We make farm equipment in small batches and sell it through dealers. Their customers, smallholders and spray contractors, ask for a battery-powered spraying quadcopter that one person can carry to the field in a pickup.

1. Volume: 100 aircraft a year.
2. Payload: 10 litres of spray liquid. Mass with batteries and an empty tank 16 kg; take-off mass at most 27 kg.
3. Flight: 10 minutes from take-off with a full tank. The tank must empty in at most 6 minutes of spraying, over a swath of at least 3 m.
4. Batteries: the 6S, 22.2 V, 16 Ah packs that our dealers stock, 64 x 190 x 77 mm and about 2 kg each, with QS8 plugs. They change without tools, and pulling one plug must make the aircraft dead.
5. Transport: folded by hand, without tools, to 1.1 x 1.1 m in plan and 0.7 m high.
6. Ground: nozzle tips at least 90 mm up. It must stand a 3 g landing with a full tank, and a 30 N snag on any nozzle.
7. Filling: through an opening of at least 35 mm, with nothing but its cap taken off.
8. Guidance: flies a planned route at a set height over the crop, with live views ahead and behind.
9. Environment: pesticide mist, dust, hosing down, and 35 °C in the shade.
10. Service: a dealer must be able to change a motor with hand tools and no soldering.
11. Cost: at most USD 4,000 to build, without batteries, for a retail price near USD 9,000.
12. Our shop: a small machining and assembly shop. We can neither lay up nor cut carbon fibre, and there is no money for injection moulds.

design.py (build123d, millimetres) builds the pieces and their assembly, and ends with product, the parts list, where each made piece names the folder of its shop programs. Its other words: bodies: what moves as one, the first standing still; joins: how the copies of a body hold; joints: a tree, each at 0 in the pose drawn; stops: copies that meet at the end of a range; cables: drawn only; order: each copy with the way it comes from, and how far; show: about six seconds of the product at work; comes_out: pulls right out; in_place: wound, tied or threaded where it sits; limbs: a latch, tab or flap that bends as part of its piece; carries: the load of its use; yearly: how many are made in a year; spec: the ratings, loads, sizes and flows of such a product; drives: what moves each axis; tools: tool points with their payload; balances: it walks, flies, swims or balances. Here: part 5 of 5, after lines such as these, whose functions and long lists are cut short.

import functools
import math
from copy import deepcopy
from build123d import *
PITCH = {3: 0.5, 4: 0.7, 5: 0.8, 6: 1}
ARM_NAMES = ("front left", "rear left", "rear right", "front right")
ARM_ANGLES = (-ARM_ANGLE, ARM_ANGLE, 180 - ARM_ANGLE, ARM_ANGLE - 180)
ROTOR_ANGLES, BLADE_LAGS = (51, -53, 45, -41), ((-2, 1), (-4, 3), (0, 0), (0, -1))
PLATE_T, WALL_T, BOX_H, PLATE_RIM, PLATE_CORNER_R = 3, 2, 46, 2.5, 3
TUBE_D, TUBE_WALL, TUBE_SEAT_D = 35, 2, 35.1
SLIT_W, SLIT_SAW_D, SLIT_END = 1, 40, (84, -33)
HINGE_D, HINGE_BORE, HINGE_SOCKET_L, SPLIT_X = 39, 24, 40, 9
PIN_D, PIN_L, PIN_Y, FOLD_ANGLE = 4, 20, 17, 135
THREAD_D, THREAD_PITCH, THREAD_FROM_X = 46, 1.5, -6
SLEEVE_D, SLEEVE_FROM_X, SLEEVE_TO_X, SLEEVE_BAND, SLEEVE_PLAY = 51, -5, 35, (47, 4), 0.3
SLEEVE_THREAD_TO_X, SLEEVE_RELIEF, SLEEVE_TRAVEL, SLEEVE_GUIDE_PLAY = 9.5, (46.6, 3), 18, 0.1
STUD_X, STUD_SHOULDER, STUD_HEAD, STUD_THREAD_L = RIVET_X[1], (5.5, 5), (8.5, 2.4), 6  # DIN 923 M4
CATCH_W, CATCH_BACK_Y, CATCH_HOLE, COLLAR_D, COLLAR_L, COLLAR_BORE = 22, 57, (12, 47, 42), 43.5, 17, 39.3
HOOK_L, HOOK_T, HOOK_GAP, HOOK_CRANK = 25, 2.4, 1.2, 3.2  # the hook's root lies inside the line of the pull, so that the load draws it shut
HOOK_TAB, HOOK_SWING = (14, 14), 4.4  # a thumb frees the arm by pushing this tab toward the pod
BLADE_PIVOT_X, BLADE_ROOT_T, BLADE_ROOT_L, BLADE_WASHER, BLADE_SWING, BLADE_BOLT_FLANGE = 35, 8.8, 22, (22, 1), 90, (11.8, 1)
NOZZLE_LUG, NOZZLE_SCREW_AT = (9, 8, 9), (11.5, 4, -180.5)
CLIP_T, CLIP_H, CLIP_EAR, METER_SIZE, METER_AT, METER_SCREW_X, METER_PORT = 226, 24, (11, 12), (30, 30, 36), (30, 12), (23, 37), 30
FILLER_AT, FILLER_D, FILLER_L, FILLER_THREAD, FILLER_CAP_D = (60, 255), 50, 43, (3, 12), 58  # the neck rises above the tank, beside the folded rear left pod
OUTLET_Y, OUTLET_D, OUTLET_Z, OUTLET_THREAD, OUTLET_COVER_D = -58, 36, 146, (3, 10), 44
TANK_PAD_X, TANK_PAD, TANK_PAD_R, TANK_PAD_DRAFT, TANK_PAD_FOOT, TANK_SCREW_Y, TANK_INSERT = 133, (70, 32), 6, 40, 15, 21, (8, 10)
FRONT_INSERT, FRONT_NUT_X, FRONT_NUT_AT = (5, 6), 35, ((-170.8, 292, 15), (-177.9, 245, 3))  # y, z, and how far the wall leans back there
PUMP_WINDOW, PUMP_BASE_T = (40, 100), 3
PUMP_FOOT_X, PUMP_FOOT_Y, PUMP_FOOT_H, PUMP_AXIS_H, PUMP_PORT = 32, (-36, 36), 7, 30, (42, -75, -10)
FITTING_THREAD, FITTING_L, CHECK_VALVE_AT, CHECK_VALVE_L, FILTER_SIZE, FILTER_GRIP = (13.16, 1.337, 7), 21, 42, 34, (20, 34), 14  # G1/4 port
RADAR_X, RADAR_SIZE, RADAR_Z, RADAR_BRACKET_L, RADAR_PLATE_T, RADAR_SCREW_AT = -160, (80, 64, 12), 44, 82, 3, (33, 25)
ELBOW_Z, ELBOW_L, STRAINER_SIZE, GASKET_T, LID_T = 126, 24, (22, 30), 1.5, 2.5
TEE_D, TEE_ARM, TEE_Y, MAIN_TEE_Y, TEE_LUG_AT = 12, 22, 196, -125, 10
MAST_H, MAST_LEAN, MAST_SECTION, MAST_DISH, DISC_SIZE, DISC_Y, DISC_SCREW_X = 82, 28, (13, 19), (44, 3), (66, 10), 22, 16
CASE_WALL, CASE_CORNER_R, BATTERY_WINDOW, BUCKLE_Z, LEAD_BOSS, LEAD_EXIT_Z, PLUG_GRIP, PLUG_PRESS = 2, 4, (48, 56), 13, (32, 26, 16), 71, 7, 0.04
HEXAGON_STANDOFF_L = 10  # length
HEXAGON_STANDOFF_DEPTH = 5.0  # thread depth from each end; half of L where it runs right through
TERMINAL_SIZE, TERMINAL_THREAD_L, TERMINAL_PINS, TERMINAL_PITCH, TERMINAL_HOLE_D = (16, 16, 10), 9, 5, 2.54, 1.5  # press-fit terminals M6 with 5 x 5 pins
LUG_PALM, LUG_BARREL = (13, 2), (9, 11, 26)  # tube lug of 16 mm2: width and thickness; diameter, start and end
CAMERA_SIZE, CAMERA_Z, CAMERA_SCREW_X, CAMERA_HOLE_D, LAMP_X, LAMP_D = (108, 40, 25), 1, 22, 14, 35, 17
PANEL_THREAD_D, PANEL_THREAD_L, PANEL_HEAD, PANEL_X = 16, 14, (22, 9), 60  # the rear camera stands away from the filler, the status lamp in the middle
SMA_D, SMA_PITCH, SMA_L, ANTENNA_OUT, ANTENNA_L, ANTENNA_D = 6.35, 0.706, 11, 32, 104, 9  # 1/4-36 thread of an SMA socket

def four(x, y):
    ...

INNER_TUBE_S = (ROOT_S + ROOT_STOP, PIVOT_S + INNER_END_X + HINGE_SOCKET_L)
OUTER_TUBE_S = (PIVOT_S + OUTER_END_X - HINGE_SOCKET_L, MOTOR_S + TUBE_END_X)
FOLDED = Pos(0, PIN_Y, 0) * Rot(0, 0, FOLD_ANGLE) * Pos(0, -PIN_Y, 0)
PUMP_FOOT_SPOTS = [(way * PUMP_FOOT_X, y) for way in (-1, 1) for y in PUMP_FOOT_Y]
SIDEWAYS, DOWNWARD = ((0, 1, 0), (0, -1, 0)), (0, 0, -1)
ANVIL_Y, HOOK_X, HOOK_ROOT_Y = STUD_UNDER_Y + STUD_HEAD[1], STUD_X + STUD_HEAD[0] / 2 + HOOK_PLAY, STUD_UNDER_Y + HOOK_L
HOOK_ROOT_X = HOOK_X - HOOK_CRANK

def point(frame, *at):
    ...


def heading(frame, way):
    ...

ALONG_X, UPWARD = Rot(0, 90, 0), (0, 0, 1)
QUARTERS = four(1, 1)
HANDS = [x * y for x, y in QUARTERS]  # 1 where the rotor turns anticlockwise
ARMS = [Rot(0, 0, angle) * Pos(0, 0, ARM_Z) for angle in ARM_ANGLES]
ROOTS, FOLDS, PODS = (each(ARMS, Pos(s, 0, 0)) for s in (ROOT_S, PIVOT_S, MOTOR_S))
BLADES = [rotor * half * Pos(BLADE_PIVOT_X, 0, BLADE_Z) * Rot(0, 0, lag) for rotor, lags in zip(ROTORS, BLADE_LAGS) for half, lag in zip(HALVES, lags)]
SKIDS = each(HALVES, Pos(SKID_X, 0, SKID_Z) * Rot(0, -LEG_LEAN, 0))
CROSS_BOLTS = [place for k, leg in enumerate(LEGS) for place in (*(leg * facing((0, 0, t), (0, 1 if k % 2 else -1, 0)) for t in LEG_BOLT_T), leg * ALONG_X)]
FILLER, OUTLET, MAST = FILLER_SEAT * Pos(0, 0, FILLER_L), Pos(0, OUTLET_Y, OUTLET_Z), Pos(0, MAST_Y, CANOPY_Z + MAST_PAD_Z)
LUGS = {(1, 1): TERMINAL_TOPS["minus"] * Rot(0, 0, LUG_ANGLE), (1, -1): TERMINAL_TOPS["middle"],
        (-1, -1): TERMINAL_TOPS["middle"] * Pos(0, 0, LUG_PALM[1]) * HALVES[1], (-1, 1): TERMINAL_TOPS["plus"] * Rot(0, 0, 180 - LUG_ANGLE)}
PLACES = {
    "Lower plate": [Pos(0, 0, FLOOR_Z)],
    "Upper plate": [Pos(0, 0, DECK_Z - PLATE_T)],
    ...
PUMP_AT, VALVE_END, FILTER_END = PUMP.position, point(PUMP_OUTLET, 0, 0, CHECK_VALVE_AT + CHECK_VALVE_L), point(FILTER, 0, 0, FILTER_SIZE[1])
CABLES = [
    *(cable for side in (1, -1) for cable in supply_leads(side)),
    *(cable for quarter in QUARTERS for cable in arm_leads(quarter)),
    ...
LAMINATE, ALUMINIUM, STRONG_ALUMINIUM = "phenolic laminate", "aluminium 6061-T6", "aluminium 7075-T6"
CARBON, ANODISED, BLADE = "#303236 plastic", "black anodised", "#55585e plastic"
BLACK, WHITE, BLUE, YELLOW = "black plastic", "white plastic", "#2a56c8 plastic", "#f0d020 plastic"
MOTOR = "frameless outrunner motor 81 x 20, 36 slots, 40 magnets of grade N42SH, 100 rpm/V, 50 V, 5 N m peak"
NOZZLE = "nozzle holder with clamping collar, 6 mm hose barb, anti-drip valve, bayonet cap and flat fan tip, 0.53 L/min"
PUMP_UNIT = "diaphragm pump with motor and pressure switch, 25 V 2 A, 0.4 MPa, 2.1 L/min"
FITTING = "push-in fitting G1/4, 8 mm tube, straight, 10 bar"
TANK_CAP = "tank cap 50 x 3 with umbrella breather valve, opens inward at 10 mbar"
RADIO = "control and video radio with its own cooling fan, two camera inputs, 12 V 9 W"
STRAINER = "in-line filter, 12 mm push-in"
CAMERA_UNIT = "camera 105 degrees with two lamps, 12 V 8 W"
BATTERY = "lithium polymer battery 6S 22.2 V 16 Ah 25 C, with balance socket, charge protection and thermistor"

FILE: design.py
def thread(male, d, pitch, start, end):
    return {"male": male, "d": d, "pitch": pitch, "from": list(start), "to": list(end)}


def tapped_at(mouths, way, d, depth):
    return [thread(False, d, PITCH[d], at, Vector(at) + Vector(way) * depth) for at in mouths]


def made(folder, material, finish, *threads):
    return {"folder": folder, "material": material, "finish": finish, **({"threads": list(threads)} if threads else {})}


def bought(name, material, finish, grams, *threads, **more):
    return {"bought": name, "material": material, "finish": finish, "grams": grams, **more, **({"threads": list(threads)} if threads else {})}


def carbon_tube(span, grams):
    name = f"roll-wrapped carbon-epoxy tube {TUBE_D} h9 x {TUBE_D - 2 * TUBE_WALL}, 3K twill over lengthwise plies, 90 GPa, lacquered, cut to {span[1] - span[0]} and drilled"
    return bought(name, "carbon-epoxy laminate", CARBON, grams)


def screw(name, **more):
    return {"bought": name, "finish": "stainless steel", **more}


def copies(name, k=0, of=1):
    """The copies of a piece, or the k-th of so many equal shares of them."""
    count = len(PLACES[name]) // of
    return [f"{name}-{i + 1}" for i in range(k * count, (k + 1) * count)]


def of_arm(k, *names):
    return [copy for name in names for copy in copies(name, k, 4)]


def blades_of(k):
    return copies("Anticlockwise blade" if HANDS[k] > 0 else "Clockwise blade", k // 2, 2)


def joined(name, other, kind):
    """Each copy of the first piece with its share of the second."""
    first, second = copies(name), copies(other)
    return [[copy, second[i * len(second) // len(first)], kind] for i, copy in enumerate(first)]


def put(names, way=None, travel=40):
    return {"put": names, **({"from": [round(v, 5) for v in way], "travel": travel} if way else {})}


def fit(names, way=UPWARD, travel=40):
    """Steps that bring each copy in along an axis of its own."""
    steps = {}
    for copy in names:
        name, number = copy.rsplit("-", 1)
        steps.setdefault(tuple(round(v, 5) + 0 for v in heading(PLACES[name][int(number) - 1], way)), []).append(copy)
    return [put(alike, way, travel) for way, alike in steps.items()]


def group(name, steps, way=None, travel=40):
    return [{"group": name, "steps": steps}, put(["@" + name], way, travel)]


def gear_side(side):
    def part(name):
        return copies(name, side, 2)

    sleeves = [bolt.replace("Leg bolt", "Crush sleeve") for bolt in part("Leg bolt")]
    tees, up_leg = part("Skid tee"), tuple(heading(SKIDS[side], UPWARD))
    clip = [put(copies("Meter clip"), up_leg, 120), *fit(["Clip bolt-1"]), *fit(["Clip nut-1"])] if side else []
    return [put(part("Skid")), *fit(tees[:1], (0, -1, 0), 230), *fit(tees[1:], (0, 1, 0), 230), put(part("Leg"), up_leg), put(part("Brace tee"), up_leg, 300), *clip,
            put(part("Tank bracket"), up_leg, 80), *fit(part("Bracket pad"), DOWNWARD, 10), put(part("Leg socket"), up_leg),
            *fit(sleeves), *fit(part("Leg bolt")), *fit(part("Leg nut"), travel=10), *fit(part("Skid sleeve"), travel=210)]


def motor(k):
    lower, upper = zip(of_arm(k, "Bearing outer ring"), of_arm(k, "Bearing inner ring"))
    bell = [put(of_arm(k, "Bell cap")), put(of_arm(k, "Motor shaft"), UPWARD, 50), put(of_arm(k, "Magnet ring"), DOWNWARD)]
    return [put(of_arm(k, "Stator carrier")), put(list(lower), DOWNWARD), put(of_arm(k, "Bearing spacer", "Wave washer"), UPWARD), put(list(upper), UPWARD), put(of_arm(k, "Stator core", "Stator winding", "Phase plug"), UPWARD),
            *group(f"{ARM_NAMES[k]} bell", bell, UPWARD, 50), put(of_arm(k, "Shaft washer"), DOWNWARD), put(of_arm(k, "Shaft screw"), DOWNWARD)]


def arm(k):
    name, out, back = ARM_NAMES[k], tuple(heading(ARMS[k], (1, 0, 0))), tuple(heading(ARMS[k], (-1, 0, 0)))
    pod = [put(of_arm(k, "Pod tray")), put(of_arm(k, "Port screw"), out, 10), put(of_arm(k, "Motor controller"), UPWARD), *group(f"{name} motor", motor(k), UPWARD), put(of_arm(k, "Carrier screw"), DOWNWARD)]
    sleeve = [put(of_arm(k, "Lock sleeve")), put(of_arm(k, "Sleeve O-ring"), out, 10)]
    stub = [put(of_arm(k, "Inner tube")), put(of_arm(k, "Fold bush"), out, 15)]
    return [put(of_arm(k, "Inner hinge")), put(of_arm(k, "Outer hinge"), out), put(of_arm(k, "Hinge pin"), UPWARD), put(of_arm(k, "Fold catch"), back, 30), *group(f"{name} stub", stub, back, 50),
            put(of_arm(k, "Outer tube"), out, 50), put(of_arm(k, "Tube bush"), out, 15), *group(f"{name} sleeve", sleeve, out, 290),
            *fit(of_arm(k, "Inner rivet", "Outer rivet", "Catch stud", "Inner peg screw", "Outer peg screw"), travel=15),
            *group(f"{name} pod", pod, DOWNWARD), put(of_arm(k, "Pod cap"), UPWARD), put(of_arm(k, "Lug screw", "Pod peg screw"), UPWARD)]


def drop(k):
    return [put(of_arm(k, "Rod socket")), put(of_arm(k, "Drop rod"), DOWNWARD, 50), put(of_arm(k, "Nozzle body", "Nozzle cap", "Nozzle tip"), DOWNWARD), *fit(of_arm(k, "Nozzle screw"), travel=20)]


def propeller(k):
    """The pins stand in the hub first, and hold each washer and blade as it is put on."""
    return [*group(f"{ARM_NAMES[k]} hub", [put(of_arm(k, "Hub")), put(of_arm(k, "Blade pin"), DOWNWARD)], UPWARD), put(of_arm(k, "Hub screw"), UPWARD), put(of_arm(k, "Lower blade washer"), UPWARD),
            put(blades_of(k), UPWARD), put(of_arm(k, "Upper blade washer"), UPWARD), put(of_arm(k, "Blade O-ring"), UPWARD), put(of_arm(k, "Hub plate"), UPWARD), put(of_arm(k, "Hub plate screw", "Blade bolt"), UPWARD)]


def stowed(k):
    """The sleeve run back, the hub turned across the arm and both blades laid back, a little clear of the body."""
    name = ARM_NAMES[k]
    return {f"{name} sleeve": SLEEVE_TURNS, f"{name} rotor": (ARM_ANGLES[k] + STOW_ANGLE - ROTOR_ANGLES[k] + 180) % 360 - 180,
            f"{name} blade 1": BLADE_SWING - BLADE_LAGS[k][0], f"{name} blade 2": -BLADE_SWING - BLADE_LAGS[k][1]}


def arm_joints(k):
    """The sleeve locks the fold; unlocked, the arm swings by hand until the catch latches it folded. It comes free only while the hook is pushed aside."""
    # The sleeve is a greased union nut: the arm carries it, but its thread bites the inner half, on the frame
    name = ARM_NAMES[k]
    return [{"name": f"{name} fold", "type": "hinge", "on": "frame", "moves": f"{name} arm", "at": list(point(FOLDS[k], 0, PIN_Y, 0)), "axis": list(UPWARD), "range": [0, FOLD_ANGLE],
             "after": {**stowed(k), f"{name} hook": HOOK_SWING}, "holds_by": of_arm(k, "Fold catch", "Catch stud")},
            {"name": f"{name} sleeve", "type": "screw", "on": f"{name} arm", "moves": f"{name} sleeve", "at": list(FOLDS[k].position), "axis": list(heading(ARMS[k], (1, 0, 0))), "pitch": THREAD_PITCH,
             "range": [0, SLEEVE_TURNS], "holds_by": of_arm(k, "Sleeve O-ring", "Outer hinge")},
            {"name": f"{name} rotor", "type": "hinge", "on": f"{name} arm", "moves": f"{name} rotor", "at": list(PODS[k].position), "axis": list(UPWARD)},
            *({"name": f"{name} blade {i + 1}", "type": "hinge", "on": f"{name} rotor", "moves": f"{name} blade {i + 1}", "at": list(BLADES[2 * k + i].position), "axis": list(UPWARD),
               "range": [way * BLADE_SWING - BLADE_LAGS[k][i] for way in (-1, 1)], "holds_by": [of_arm(k, "Upper blade washer")[i], blade]} for i, blade in enumerate(blades_of(k)))]


def arm_bodies(k):
    name = ARM_NAMES[k]
    return {f"{name} arm": of_arm(k, "Outer hinge", "Hinge pin", "Outer rivet", "Catch stud", "Outer peg screw", "Outer tube", "Tube bush", "Arm tie", "Pod tray", "Pod cap", "Lug screw", "Pod peg screw", "Port screw",
                                  "Motor controller", "Stator carrier", "Carrier screw", "Stator core", "Stator winding", "Phase plug", "Bearing outer ring", "Wave washer", "Rod socket", "Rod screw", "Drop rod",
                                  "Nozzle body", "Nozzle cap", "Nozzle tip", "Nozzle screw", "Hose union"),
            f"{name} sleeve": of_arm(k, "Lock sleeve", "Sleeve O-ring"),
            f"{name} rotor": of_arm(k, "Bell cap", "Magnet ring", "Motor shaft", "Bearing inner ring", "Bearing spacer", "Shaft washer", "Shaft screw", "Hub", "Blade pin", "Hub screw", "Hub plate", "Hub plate screw",
                                    "Lower blade washer", "Upper blade washer", "Blade O-ring", "Blade bolt"),
            **{f"{name} blade {i + 1}": [blade] for i, blade in enumerate(blades_of(k))}}


def arm_stops(k):
    name = ARM_NAMES[k]
    return [{"joint": f"{name} fold", "at": 0, "between": of_arm(k, "Outer hinge", "Inner hinge")},
            {"joint": f"{name} fold", "at": FOLD_ANGLE, "between": of_arm(k, "Catch stud", "Fold catch")},
            {"joint": f"{name} sleeve", "at": 0, "between": of_arm(k, "Lock sleeve", "Outer hinge")},
            {"joint": f"{name} sleeve", "at": SLEEVE_TURNS, "between": of_arm(k, "Lock sleeve", "Outer rivet")},
            *({"joint": f"{name} blade {i + 1}", "at": way * BLADE_SWING - BLADE_LAGS[k][i], "between": [blade, *of_arm(k, "Hub")]} for i, blade in enumerate(blades_of(k)) for way in (-1, 1))]


def hook(k):
    return {"name": f"{ARM_NAMES[k]} hook", "of": of_arm(k, "Fold catch")[0], "box": [[HOOK_ROOT_X - HOOK_GAP / 2, 0, -CATCH_W], [HOOK_X + 2 * HOOK_T, HOOK_ROOT_Y, CATCH_W + HOOK_TAB[1]]],
            "at": list(point(FOLDS[k] * FOLDED, HOOK_ROOT_X + HOOK_T / 2, HOOK_ROOT_Y, 0)), "axis": list(UPWARD), "range": [0, HOOK_SWING]}


SLEEVE_TURNS, STOW_ANGLE = round(SLEEVE_TRAVEL / THREAD_PITCH * 360), 105
PANEL_THREAD = thread(True, PANEL_THREAD_D, 1, (0, 0, 0), (0, 0, -PANEL_THREAD_L))
LEFT, RIGHT, FORWARD, BACKWARD = (1, 0, 0), (-1, 0, 0), (0, -1, 0), (0, 1, 0)
BOARD_PLUGS = ("Motor socket", "Two-pole plug", "Three-pole plug", "Four-pole plug", "Five-pole plug", "Six-pole plug", "Pump plug", "Radio plug", "Autopilot plug")
WALLS = [copy for name in ("Front wall", "Rear wall", "Side wall", "Corner wall") for copy in copies(name)]

product = {
    "name": "Ten-litre folding spray quadcopter",
    "yearly": 100,
    "pieces": {
        "Lower plate": made("lower_plate", STRONG_ALUMINIUM, ANODISED),
        "Upper plate": made("upper_plate", LAMINATE, CARBON),
        "Front wall": made("front_wall", LAMINATE, CARBON),
        "Rear wall": made("rear_wall", LAMINATE, CARBON),
        "Side wall": made("side_wall", LAMINATE, CARBON),
        "Corner wall": made("corner_wall", LAMINATE, CARBON),
        "End gasket": made("end_gasket", "foam", "#2a2927 plastic"),
        "Side gasket": made("side_gasket", "foam", "#2a2927 plastic"),
        "Frame post": made("frame_post", ALUMINIUM, ANODISED),
        "Floor screw": screw("ISO7380 M4x10", lock="medium thread lock"),
        "Deck screw": screw("ISO7380 M4x10"),
        "Autopilot tray": made("autopilot_tray", LAMINATE, CARBON),
        "Tray screw": screw("ISO7380 M3x8"),
        "Deck grommet": bought("nylon snap bushing for a 20 mm hole, 2 mm panel", "pa66", BLACK, 0.8, flexible=True),
        "Floor grommet": bought("slit rubber grommet for a 16 mm hole, 2.5 mm panel, two leads", "rubber EPDM", "black rubber", 1.6),
        "Meter grommet": bought("slit rubber grommet for a 16 mm hole, 2.5 mm panel, one lead", "rubber EPDM", "black rubber", 1.7),
        "Broaching nut": bought("knurled broaching nut M3 for laminate, hole 4.2, stainless", "stainless steel", "stainless steel", 0.3, *tapped_at([(0, 0, 1.5)], DOWNWARD, 3, 3)),
        "Root clamp": made("root_clamp", ALUMINIUM, ANODISED),
        "Root lock screw": screw("ISO7380 M4x5"),
        "Root pinch screw": screw("ISO4762 M3x10"),
        "Inner tube": carbon_tube(INNER_TUBE_S, 56),
        "Inner hinge": made("inner_hinge", STRONG_ALUMINIUM, ANODISED, thread(True, THREAD_D, THREAD_PITCH, (THREAD_FROM_X, 0, 0), (SPLIT_X, 0, 0))),
        "Fold catch": made("fold_catch", "PA12", BLACK),
        "Inner rivet": bought("blind rivet 4 x 8, dome, stainless, grip 2.5 to 4.5", "stainless steel", "stainless steel", 1.6, set=True),
        "Inner peg screw": screw("ISO4762 M3x6"),
        "Stowing strap": bought("hook-and-loop strap 14 x 200", "nylon webbing", "#2a2927 plastic", 2, flexible=True),
        "Hinge pin": bought("hardened dowel pin 4 m6 x 20, martensitic stainless, ISO 8734", "hardened stainless steel 420", "stainless steel", 2),
        "Outer hinge": made("outer_hinge", STRONG_ALUMINIUM, ANODISED),
        "Fold bush": bought("slit silicone cable bush 31 x 9, three leads in the middle", "silicone", "black rubber", 7.5),
        "Outer rivet": bought("blind rivet 4 x 8, dome, stainless, grip 2.5 to 4.5", "stainless steel", "stainless steel", 1.6, set=True),
        "Catch stud": bought("slotted pan head shoulder screw DIN 923 M4 x 5, stainless", "stainless steel", "stainless steel", 2.2, thread(True, 4, PITCH[4], (0, 0, 0), (0, 0, -STUD_THREAD_L))),
        "Outer peg screw": screw("ISO4762 M3x4"),
        "Lock sleeve": made("lock_sleeve", ALUMINIUM, ANODISED, thread(False, THREAD_D, THREAD_PITCH, (SLEEVE_FROM_X, 0, 0), (SLEEVE_THREAD_TO_X, 0, 0))),
        "Sleeve O-ring": {"bought": "ORING 39x2"},
        "Outer tube": carbon_tube(OUTER_TUBE_S, 71),
        "Tube bush": bought("slit silicone cable bush 31 x 9, three leads", "silicone", "black rubber", 7.5),
        "Root tie": bought("cable tie 3.6 x 200, nylon, 180 N", "pa66", BLACK, 1, flexible=True),
        "Arm tie": bought("cable tie 3.6 x 200, nylon, 180 N", "pa66", BLACK, 1, flexible=True),
        "Pod tray": made("pod_tray", ALUMINIUM, ANODISED),
        "Pod cap": made("pod_cap", ALUMINIUM, ANODISED),
        "Lug screw": screw("ISO4762 M3x12"),
        "Pod peg screw": screw("ISO4762 M3x5"),
        "Port screw": {"bought": "ISO7380 M3x4", "finish": "blackened steel"},
        "Motor controller": bought("potted sensorless motor controller 12S 80 A, with a sealed three-pole phase socket", "aluminium", BLACK, 74),
        "Stator carrier": made("stator_carrier", ALUMINIUM, ANODISED),
        "Carrier screw": screw("ISO4762 M3x25"),
        "Stator core": bought(MOTOR, "electrical steel", "blackened steel", 220),
        "Stator winding": bought(MOTOR, "copper", "copper", 110),
        "Phase plug": bought("three-pole blind-mate motor plug, 3.5 mm contacts, 60 A", "pa66", YELLOW, 4),
        "Bearing outer ring": {"bought": "BEARING 6001"},
        "Bearing inner ring": {"bought": "BEARING 6001"},
        "Bearing spacer": made("bearing_spacer", ALUMINIUM, "aluminium"),
        "Wave washer": bought("wave spring washer for bearing 6001, 27.6 x 23 x 0.3, 40 N", "spring steel", "steel", 0.43, flexible=True),
        "Motor shaft": made("motor_shaft", "stainless steel 303", "stainless steel"),
        "Shaft washer": bought("large or penny washer ISO7093 M5, 15 x 1, stainless", "stainless steel", "stainless steel", 1.2),
        "Shaft screw": screw("ISO7380 M5x12"),
        "Bell cap": made("bell_cap", ALUMINIUM, ANODISED),
        "Magnet ring": bought(MOTOR, "steel", ANODISED, 145),
        "Hub": made("hub", ALUMINIUM, ANODISED),
        "Blade pin": made("blade_pin", "stainless steel 303", "stainless steel"),
        "Hub screw": screw("ISO7380 M4x14"),
        "Hub plate": made("hub_plate", ALUMINIUM, ANODISED),
        "Hub plate screw": screw("ISO7380 M3x10"),
        "Clockwise blade": bought("folding propeller blade 30 x 9 inch, clockwise, carbon-filled nylon", "PA6-GF30", BLADE, 65),
        "Anticlockwise blade": bought("folding propeller blade 30 x 9 inch, anticlockwise, carbon-filled nylon", "PA6-GF30", BLADE, 65),
        "Lower blade washer": bought("nylon friction washer 8.2 x 22 x 1", "pa66", BLACK, 0.4),
        "Upper blade washer": bought("nylon friction washer 8.2 x 22 x 1", "pa66", BLACK, 0.4),
        "Blade O-ring": {"bought": "ORING 8x2"},
        "Blade bolt": bought("flanged button head screw ISO 7380-2 M5 x 8, stainless", "stainless steel", "stainless steel", 2.5, thread(True, 5, PITCH[5], (0, 0, 0), (0, 0, -8))),
        "Rod socket": made("rod_socket", ALUMINIUM, ANODISED),
        "Rod screw": screw("ISO4762 M3x8"),
        "Drop rod": made("drop_rod", ALUMINIUM, ANODISED),
        "Nozzle body": bought(NOZZLE, "PP", BLACK, 22, *tapped_at([(NOZZLE_SCREW_AT[0], -SLIT_W / 2, NOZZLE_SCREW_AT[2])], FORWARD, 3, (NOZZLE_LUG[1] - SLIT_W) / 2)),
        "Nozzle cap": bought(NOZZLE, "acetal", "#14a878 plastic", 7),
        "Nozzle tip": bought(NOZZLE, "acetal", "#14a878 plastic", 2),
        "Nozzle screw": {"bought": "ISO4762 M3x8", "finish": "blackened steel"},
        "Hose union": bought("push-in reducing union, 8 to 6 mm tube, 10 bar", "acetal", BLACK, 6),
        "Skid": made("skid", ALUMINIUM, ANODISED),
        "Skid tee": made("skid_tee", "PA12", BLACK),
        "Skid sleeve": made("skid_sleeve", "foam", "#2a2927 plastic"),
        "Leg": made("leg", ALUMINIUM, ANODISED),
        "Brace tee": made("brace_tee", "PA12", BLACK),
        "Leg socket": made("leg_socket", ALUMINIUM, ANODISED),
        "Leg screw": screw("ISO7380 M4x10", lock="medium thread lock"),
        "Crush sleeve": made("crush_sleeve", "stainless steel 304", "stainless steel"),
        "Leg bolt": screw("ISO7380 M4x30"),
        "Leg nut": screw("ISO10511 M4"),
        "Leg tie": bought("cable tie 3.6 x 140, nylon, 180 N", "pa66", BLACK, 0.7, flexible=True),
        "Brace": made("brace", ALUMINIUM, ANODISED),
        "Brace bolt": screw("ISO7380 M4x30"),
        "Brace nut": screw("ISO10511 M4"),
        "Tank": made("tank", "HDPE", WHITE),
        "Tank bracket": made("tank_bracket", "PA12", BLACK),
        "Bracket pad": made("bracket_pad", "rubber EPDM", "black rubber"),

        "Tank insert": bought("closed-end heat-set insert M5, 8 x 10", "stainless steel", "stainless steel", 2.6, *tapped_at([(0, 0, 0)], DOWNWARD, 5, TANK_INSERT[1] - 1.5)),
        "Tank washer": bought("large or penny washer ISO7093 M5, 15 x 1, stainless", "stainless steel", "stainless steel", 1.2),
        "Tank screw": screw("ISO7380 M5x16"),
        "Front insert": bought("closed-end insert M3, 5 x 6", "stainless steel", "blackened steel", 0.6, *tapped_at([(0, 0, 0)], DOWNWARD, 3, FRONT_INSERT[1] - 1.5)),
        "Filler neck": bought("spin-weld tank neck 50 x 3, 43 high", "HDPE", WHITE, 26, thread(True, FILLER_D, FILLER_THREAD[0], (0, 0, 0), (0, 0, -FILLER_THREAD[1] - 3))),
        "Outlet neck": bought("spin-weld tank neck 36 x 3", "HDPE", WHITE, 8, thread(True, OUTLET_D, OUTLET_THREAD[0], (0, 0, 0), (0, 0, -OUTLET_THREAD[1] - 3))),
        "Float vent": bought("spin-weld tank vent with float valve, for a 16 mm hole", "HDPE", WHITE, 4),
        "Filler cap": bought(TANK_CAP, "PP", BLACK, 13, thread(False, FILLER_D, FILLER_THREAD[0], (0, 0, -FILLER_THREAD[1]), (0, 0, 0))),
        "Breather valve": bought(TANK_CAP, "rubber FKM", "black rubber", 0.2),
        "Filler gasket": bought("flat gasket 50 x 42 x 1.8, FKM", "rubber FKM", "black rubber", 1.9),
        "Outlet cover": bought("tank outlet cover 36 x 3 with strainer and 12 mm push-in elbow", "PP", BLACK, 18, thread(False, OUTLET_D, OUTLET_THREAD[0], (0, 0, OUTLET_THREAD[1]), (0, 0, 0))),
        "Outlet gasket": bought("flat gasket 36 x 28 x 1.8, FKM", "rubber FKM", "black rubber", 1.3),
        "Pump saddle": made("pump_saddle", "PA12", BLACK),
        "Pump plate": made("pump_plate", LAMINATE, CARBON),
        "Saddle sleeve": made("saddle_sleeve", "stainless steel 304", "stainless steel"),
        "Saddle bolt": screw("ISO7380 M4x35"),
        "Saddle nut": screw("ISO10511 M4"),
        "Pump": bought(PUMP_UNIT, "PA6-GF30", BLACK, 420, *tapped_at([(x, y, -PUMP_AXIS_H) for x, y in PUMP_FOOT_SPOTS], UPWARD, 4, PUMP_FOOT_H + PUMP_BASE_T),
                       thread(False, *FITTING_THREAD[:2], (-PUMP_PORT[0], *PUMP_PORT[1:]), (FITTING_THREAD[2] + 2 - PUMP_PORT[0], *PUMP_PORT[1:]))),
        "Pump rotor": bought(PUMP_UNIT, "steel", "steel", 160),
        "Pump screw": screw("ISO7380 M4x12"),
        "Pump fitting": bought(FITTING, "brass", "nickel", 22, thread(True, *FITTING_THREAD[:2], (0, 0, 0), (0, 0, -FITTING_THREAD[2]))),
        "Fitting collar": bought(FITTING, "acetal", BLUE, 0.4),
        "Check valve": bought("plug-in check valve, 8 mm stem and tube", "acetal", "grey plastic", 9),
        "Suction filter": bought(STRAINER, "PP", WHITE, 10),
        "Filter collar": bought(STRAINER, "acetal", BLUE, 0.8),
        "Meter clip": made("meter_clip", "PA12", BLACK),
        "Flow meter": bought("turbine flow meter 5 V, 0.3 to 6 L/min, 8 mm push-in", "acetal", WHITE, 40, *tapped_at([(x - METER_AT[0], -METER_SIZE[1] / 2, 0) for x in METER_SCREW_X], (0, 1, 0), 3, 7)),
        "Meter screw": screw("ISO7380 M3x10"),
        "Clip bolt": screw("ISO7380 M3x16"),
        "Clip nut": screw("ISO10511 M3"),
        "Hose tee": bought("push-in tee with fixing lug, 8 mm tube, 10 bar", "acetal", BLACK, 10, *tapped_at([(0, -TEE_LUG_AT, TEE_D / 2)], DOWNWARD, 3, TEE_D)),
        "Tee screw": screw("ISO7380 M3x10"),
        "Radar bracket": made("radar_bracket", "PA12", WHITE),
        "Radar": bought("terrain radar 24 GHz, 12 V 2 W", "PC", BLACK, 90, *tapped_at([(x, y, 0) for x, y in four(*RADAR_SCREW_AT)], UPWARD, 3, 8)),
        "Radar screw": screw("ISO7380 M3x10"),
        "Power board": made("power_board", "FR4", "green plastic"),
        "Standoff": bought("hexagon standoff M3 x 10, female-female, 5.5 across flats, brass", "brass", "brass", 1.76, *(thread(False, 3, PITCH[3], (0, 0, z), (0, 0, HEXAGON_STANDOFF_DEPTH)) for z in (0, HEXAGON_STANDOFF_L))),
        "Standoff screw": screw("ISO7380 M3x6"),
        "Board screw": screw("ISO7380 M3x6"),
        "Motor socket": bought("XT60PW board socket, 60 A", "pa66", YELLOW, 4),
        "Motor plug": bought("XT60 cable plug, 60 A", "pa66", YELLOW, 4),
        "Supply terminal": bought("press-fit power terminal M6, 25 pins, 250 A, tinned brass", "brass", "nickel", 19, *tapped_at([(0, 0, TERMINAL_SIZE[2])], DOWNWARD, 6, TERMINAL_THREAD_L)),
        "Supply lug": bought("tube lug 16 mm2 for M6, tinned copper, with a heat-shrink sleeve", "copper", "nickel", 7),
        "Terminal screw": screw("ISO7380 M6x10"),
        "Link screw": screw("ISO7380 M6x12"),
        "Two-pole plug": bought("JST XA latching connector, 2 poles, header with plug, 3 A", "pa66", WHITE, 0.5),
        "Three-pole plug": bought("JST XA latching connector, 3 poles, header with plug, 3 A", "pa66", WHITE, 0.7),
        "Four-pole plug": bought("JST XA latching connector, 4 poles, header with plug, 3 A", "pa66", WHITE, 0.9),
        "Five-pole plug": bought("JST XA latching connector, 5 poles, header with plug, 3 A", "pa66", WHITE, 1.1),
        "Six-pole plug": bought("JST XA latching connector, 6 poles, header with plug, 3 A", "pa66", WHITE, 1.3),
        "Pump plug": bought("JST VH latching connector, 2 poles, header with plug, 10 A", "pa66", WHITE, 1.4),
        "Radio plug": bought("JST VH latching connector, 3 poles, header with plug, 10 A", "pa66", WHITE, 2),
        "Autopilot plug": bought("JST XA latching connector, 14 poles, header with plug, 3 A", "pa66", WHITE, 2.8),
        "Damping pad": made("damping_pad", "foam", "dark grey plastic"),
        "Autopilot": bought("autopilot with inertial sensors and barometer on an ADS-B carrier with two power inputs, 5 V 3 W", "ABS", "#e8781e plastic", 75),
        "Radio": bought(RADIO, "aluminium", ANODISED, 135),
        "Radio fan": bought(RADIO, "PBT-GF30", BLACK, 17),
        "Radio screw": screw("ISO7380 M3x8"),
        "Front camera": bought(CAMERA_UNIT, "ABS", BLACK, 80, *tapped_at([(way * CAMERA_SCREW_X, 0, 0) for way in (-1, 1)], UPWARD, 3, 8)),
        "Lamp lens": bought(CAMERA_UNIT, "PC", WHITE, 1.3),
        "Camera screw": screw("ISO7380 M3x8"),
        "Rear camera": bought("panel camera 105 degrees, M16 x 1, 12 V 1 W", "aluminium", ANODISED, 16, PANEL_THREAD),
        "Status lamp": bought("three-colour status lamp, M16 x 1, 5 V 0.5 W", "PC", WHITE, 8, PANEL_THREAD),
        "Panel nut": bought("thin panel nut M16x1, hexagon 19, 2.5 thick, brass", "brass", "nickel", 2.6, thread(False, PANEL_THREAD_D, 1, (0, 0, 0), (0, 0, 2.5))),
        "Antenna socket": bought("SMA bulkhead socket", "brass", "nickel", 3, thread(True, SMA_D, SMA_PITCH, (0, 0, 0), (0, 0, SMA_L))),
        "Antenna nut": bought("SMA panel nut 1/4-36", "brass", "blackened steel", 0.4, thread(False, SMA_D, SMA_PITCH, (0, 0, 0), (0, 0, 2))),
        "Antenna": bought("right-angle SMA whip antenna", "ABS", BLACK, 10, thread(False, SMA_D, SMA_PITCH, (0, 0, SMA_L - 5), (0, 0, SMA_L))),
        "Canopy gasket": made("canopy_gasket", "foam", "#2a2927 plastic"),
        "Canopy": made("canopy", "ABS", "#d4e414 paint"),
        "Canopy screw": screw("ISO7380 M3x8"),
        "Mast doubler": made("mast_doubler", "PA12", BLACK),
        "Mast": made("mast", "PA12", BLACK),
        "Mast screw": screw("TAPPING 2.9x13"),
        "Satellite disc": bought("satellite receiver with compass, 5 V 0.6 W", "ABS", BLACK, 40, *tapped_at([(way * DISC_SCREW_X, 0, 0) for way in (-1, 1)], UPWARD, 3, 8)),
        "Disc screw": screw("ISO7380 M3x10"),
        "Battery seat": made("battery_seat", "PA12", BLACK),
        "Seat screw": screw("ISO7380 M3x8"),
        "Battery pad": made("battery_pad", "rubber EPDM", "black rubber"),
        "Battery case": bought(BATTERY, "ABS", BLACK, 130),
        "Battery cells": bought(BATTERY, "lithium polymer", "#e03a2c plastic", 1830),
        "Case screw": bought(BATTERY, "stainless steel", "stainless steel", 0.3),
        "Balance socket": bought(BATTERY, "pa66", WHITE, 1),
        "Battery strap": bought("battery strap 22 mm with buckle", "nylon webbing", "#2a2927 plastic", 10, flexible=True),
        "Socket holder": made("socket_holder", "PA12", BLACK),
        "Deck socket": bought("QS8-S anti-spark socket with two 6 AWG tails, 150 A, 300 A for 10 s", "pa66", YELLOW, 20),
        "Socket screw": screw("ISO7380 M3x10"),
        "Battery plug": bought("QS8-S cable plug with hood, 150 A, 300 A for 10 s", "pa66", YELLOW, 22),
    },
    "bodies": {"frame": copies("Lower plate"), **{body: members for k in range(4) for body, members in arm_bodies(k).items()},
               "pump rotor": copies("Pump rotor"), "filler cap": copies("Filler cap") + copies("Breather valve") + copies("Filler gasket")},
    "joins": [
        *joined("Inner tube", "Root clamp", "clamp"), *joined("Inner tube", "Inner hinge", "glue"), *joined("Outer tube", "Outer hinge", "glue"), *joined("Hinge pin", "Outer hinge", "press"),
        *joined("Fold catch", "Inner hinge", "glue"), ["Stowing strap-1", "Inner hinge-2", "tie"], *([wall, "Lower plate-1", "glue"] for wall in WALLS),
        *joined("End gasket", "Upper plate", "glue"), *joined("Side gasket", "Upper plate", "glue"),
        *joined("Outer tube", "Pod tray", "clamp"), *joined("Outer tube", "Pod cap", "clamp"), *joined("Motor controller", "Pod tray", "glue"), *joined("Stator core", "Stator carrier", "glue"),
        *joined("Bearing outer ring", "Stator carrier", "press")[::2],  # the lower one of each motor, with retaining compound
        *joined("Phase plug", "Stator carrier", "glue"), *joined("Blade pin", "Hub", "press"), *joined("Motor shaft", "Bell cap", "press"), *joined("Magnet ring", "Bell cap", "glue"),
        *joined("Fold bush", "Inner tube", "press"), *joined("Tube bush", "Outer tube", "press"), *joined("Drop rod", "Rod socket", "glue"), *joined("Nozzle body", "Drop rod", "clamp"),
        *joined("Bracket pad", "Tank bracket", "glue"), *joined("Canopy gasket", "Upper plate", "glue"), *joined("Mast doubler", "Canopy", "glue"), *joined("Filler neck", "Tank", "weld"), *joined("Outlet neck", "Tank", "weld"),
        *joined("Float vent", "Tank", "weld"),
        *joined("Root tie", "Inner tube", "tie"), *joined("Arm tie", "Outer tube", "tie"), *([tie, "Leg-1", "tie"] for tie in copies("Leg tie")),
        *joined("Deck grommet", "Autopilot tray", "snap"), *joined("Floor grommet", "Lower plate", "press"), *joined("Meter grommet", "Lower plate", "press"),
        *joined("Skid sleeve", "Skid", "press"), ["Meter clip-1", "Leg-4", "clamp"], ["Radar bracket-1", "Brace-1", "clamp"],
        *joined("Tank insert", "Tank", "press"), *joined("Front insert", "Tank", "press"),  # melted in
        *joined("Check valve", "Pump fitting", "press"), *joined("Suction filter", "Pump", "press"),  # push-in collets grip these, and the hoses that carry the unions
        *joined("Broaching nut", "Upper plate", "press"), *joined("Supply terminal", "Power board", "press"), *joined("Battery pad", "Battery seat", "glue"), ["Damping pad-1", "Autopilot tray-1", "glue"],
        ["Autopilot-1", "Damping pad-1", "glue"], *(join for name in BOARD_PLUGS for join in joined(name, "Power board", "solder")),
        *joined("Deck socket", "Socket holder", "glue"), *joined("Socket holder", "Upper plate", "glue"),  # potted; the collar is bedded in silicone sealant
        *joined("Motor plug", "Motor socket", "press"), *joined("Phase plug", "Motor controller", "press"), *joined("Battery plug", "Deck socket", "press"),  # plugged in, held by sprung contacts
        *joined("Battery strap", "Battery case", "tie"), *joined("Battery strap", "Battery seat", "tie"),  # buckled
    ],
    "joints": [*(joint for k in range(4) for joint in arm_joints(k)),
               {"name": "pump", "type": "hinge", "on": "frame", "moves": "pump rotor", "at": list(PUMP_AT), "axis": list(BACKWARD)},
               {"name": "filler cap", "type": "screw", "on": "frame", "moves": "filler cap", "at": list(FILLER.position), "axis": list(heading(FILLER, UPWARD)), "pitch": FILLER_THREAD[0],
                "range": [0, FILLER_THREAD[1] / FILLER_THREAD[0] * 360], "comes_out": True}],
    "stops": [stop for k in range(4) for stop in arm_stops(k)],
    "limbs": [hook(k) for k in range(4)],
    "drives": [*({"joint": f"{name} rotor", "by": of_arm(k, "Stator core", "Magnet ring"), "rated": 2.5, "peak": 5, "speed": 25200} for k, name in enumerate(ARM_NAMES)),
               {"joint": "pump", "by": ["Pump-1", "Pump rotor-1"], "rated": 0.12, "peak": 0.25, "speed": 18000}],
    "tools": [{"on": "Tank-1", "at": [0, 0, 255], "payload_kg": 10}],
    "balances": True,
    "carries": [{"on": ["Tank-1"], "newtons": 100}],
    "cables": CABLES,
    "order": [
        *gear_side(1),
        *group("front brace", [put(["Brace-1"]), put(["Pump saddle-1"], RIGHT, 210), put(copies("Radar bracket"), RIGHT, 120), *fit(copies("Clip bolt")[1:]), *fit(copies("Clip nut")[1:], travel=10),
                               put(copies("Radar"), DOWNWARD), put(copies("Radar screw"), UPWARD)], LEFT),
        *group("rear brace", [put(["Brace-2"]), put(["Pump saddle-2"], RIGHT, 210)], LEFT),
        put(copies("Saddle sleeve"), UPWARD), put(copies("Pump plate"), UPWARD), put(copies("Saddle bolt"), UPWARD), put(copies("Saddle nut"), DOWNWARD, 10),
        *group("pump", [put(["Pump-1", "Pump rotor-1"]), put(["Pump fitting-1", "Fitting collar-1"], RIGHT), put(["Check valve-1"], RIGHT), put(["Suction filter-1", "Filter collar-1"], LEFT)], UPWARD),
        put(copies("Pump screw"), DOWNWARD, 15), *fit(copies("Flow meter"), BACKWARD), *fit(copies("Meter screw"), travel=15),
        *group("tank", [put(["Tank-1"]), *fit(copies("Tank insert") + copies("Front insert") + ["Filler neck-1", "Outlet neck-1", "Float vent-1"]),
                        *group("outlet", [put(["Outlet cover-1"]), put(["Outlet gasket-1"], UPWARD)], DOWNWARD),
                        *group("filler", [put(["Filler cap-1", "Breather valve-1"]), put(["Filler gasket-1"], DOWNWARD)], UPWARD)], LEFT),
        *group("left gear", gear_side(0), LEFT),
        *({"put": [washer], "path": [[side * 4, 0, 0], [0, side * way * 25, 0], [side * 80, 0, 0]]} for washer, (side, way) in zip(copies("Tank washer"), [(side, way) for side in (1, -1) for _, way in QUARTERS])),
        *fit(copies("Tank screw"), travel=20),
        *fit(copies("Crush sleeve")[len(CROSS_BOLTS):]), *fit(copies("Brace bolt")), *fit(copies("Brace nut"), travel=10),
        *group("floor", [put(["Lower plate-1"]), put(copies("Root clamp") + copies("Frame post"), UPWARD), put(copies("Floor screw"), DOWNWARD), put(copies("Standoff"), UPWARD),
                         put(copies("Standoff screw"), DOWNWARD), put(copies("Hose tee"), DOWNWARD), put(copies("Tee screw") + copies("Floor grommet") + copies("Meter grommet"), UPWARD)], UPWARD),
        put(copies("Leg screw"), UPWARD),
        *group("board", [put(["Power board-1"]), put([copy for name in (*BOARD_PLUGS, "Supply terminal") for copy in copies(name)], UPWARD)], UPWARD), put(copies("Board screw"), UPWARD),
        *group("front", [put(["Front wall-1"]), put(copies("Front camera") + copies("Lamp lens"), FORWARD), put(copies("Camera screw"), BACKWARD)], UPWARD, 60),
        *group("rear", [put(["Rear wall-1"]), put(["Rear camera-1", "Status lamp-1"], BACKWARD), put(copies("Panel nut"), FORWARD)], UPWARD, 60),
        put(copies("Side wall") + copies("Corner wall"), UPWARD, 60), *fit(copies("Antenna socket"), DOWNWARD, 20), *fit(copies("Antenna nut")),
        # The walls' bond sets while they are held upright, before the deck comes. With its screws out, the deck lifts off again and bares every screw and nut in the box.
        *group("deck", [put(["Upper plate-1"]), put(copies("Broaching nut") + copies("End gasket") + copies("Side gasket"), DOWNWARD), put(copies("Battery seat") + ["Canopy gasket-1"], UPWARD),
                        put(copies("Seat screw") + copies("Battery pad"), UPWARD)], UPWARD),
        put(copies("Deck screw"), UPWARD),
        # Each socket is potted in its holder before its lugs are crimped on; they go down through the deck, and are screwed on through the hatch
        *(step for side in (0, 1) for step in group(f"socket {side + 1}", [put(copies("Socket holder", side, 2)), *fit(copies("Deck socket", side, 2), LEFT, 20)], UPWARD)),
        put(copies("Socket screw"), UPWARD),
        *({"put": [lug], "path": [[0, 0, LUG_BARREL[0]], [-side * LUG_BARREL[1], 0, 0], [0, 0, BOX_H]]} for lug, (side, _) in zip(copies("Supply lug"), LUGS)), put(copies("Terminal screw") + copies("Link screw"), UPWARD),
        *(step for k, name in enumerate(ARM_NAMES) for step in group(f"{name} arm", arm(k), tuple(heading(ARMS[k], LEFT)), 110)),
        *fit(copies("Root lock screw") + copies("Root pinch screw"), travel=15),
        *(step for k, name in enumerate(ARM_NAMES) for step in group(f"{name} drop", drop(k), DOWNWARD)), put(copies("Rod screw"), DOWNWARD, 15), put(copies("Hose union"), DOWNWARD),
        {"put": copies("Root tie") + copies("Arm tie") + copies("Leg tie") + copies("Stowing strap"), "in_place": "tied"},
        *({"put": [plug], "path": [[0, y * (PLUG_GRIP + 2), 0], [0, 0, BOX_H]]} for plug, (_, y) in zip(copies("Motor plug"), QUARTERS)),
        *group("tray", [put(["Autopilot tray-1"]), put(copies("Deck grommet") + ["Damping pad-1"], UPWARD), put(["Autopilot-1"], UPWARD)], UPWARD), put(copies("Tray screw"), UPWARD),
        put(["Radio-1", "Radio fan-1"], UPWARD), put(copies("Radio screw"), UPWARD), *fit(copies("Antenna")),
        *group("canopy", [put(["Canopy-1"]), put(["Mast doubler-1"], DOWNWARD, 120),
                          *group("mast", [put(["Mast-1"]), put(["Satellite disc-1"], UPWARD), put(copies("Disc screw"), DOWNWARD, 15)], UPWARD), put(copies("Mast screw"), DOWNWARD)], UPWARD, 120),
        put(copies("Canopy screw"), UPWARD),
        *(put([copy for name in ("Battery case", "Battery cells", "Case screw", "Balance socket") for copy in copies(name, side, 2)], UPWARD, 120) for side in (0, 1)),
        {"put": copies("Battery strap"), "in_place": "threaded"},
        *fit(copies("Battery plug"), LEFT),
        *(step for k in range(4) for step in propeller(k)),
    ],
    "show": [
        {"move": {**{f"{name} rotor": 1440 * hand for name, hand in zip(ARM_NAMES, HANDS)}, "pump": 1440}, "seconds": 3, "steady": True},
        {"move": {f"{name} rotor": 1440 * HANDS[k] + stowed(k)[f"{name} rotor"] for k, name in enumerate(ARM_NAMES)}, "seconds": 0.6},
        {"move": {joint: value for k in range(4) for joint, value in stowed(k).items() if "rotor" not in joint}, "seconds": 1.2},
        {"move": {f"{name} hook": HOOK_SWING for name in ARM_NAMES}, "seconds": 0.1},
        {"move": {f"{name} fold": FOLD_ANGLE for name in ARM_NAMES}, "seconds": 1.6},
        {"move": {f"{name} hook": 0 for name in ARM_NAMES}, "seconds": 0.1},
    ],
    "spec": {"grams": 16000, "volts": 44.4,
             "flows": [{"of": "water", "bar": 0.02, "in": list(point(FILLER, 0, 0, -5)), "out": [0, OUTLET_Y + ELBOW_L - 2, ELBOW_Z], "bore": 1},
                       {"of": "water", "bar": 4, "in": list(FILTER_END - (2, 0, 0)), "out": list(VALVE_END + (2, 0, 0)), "bore": 4}]},
}
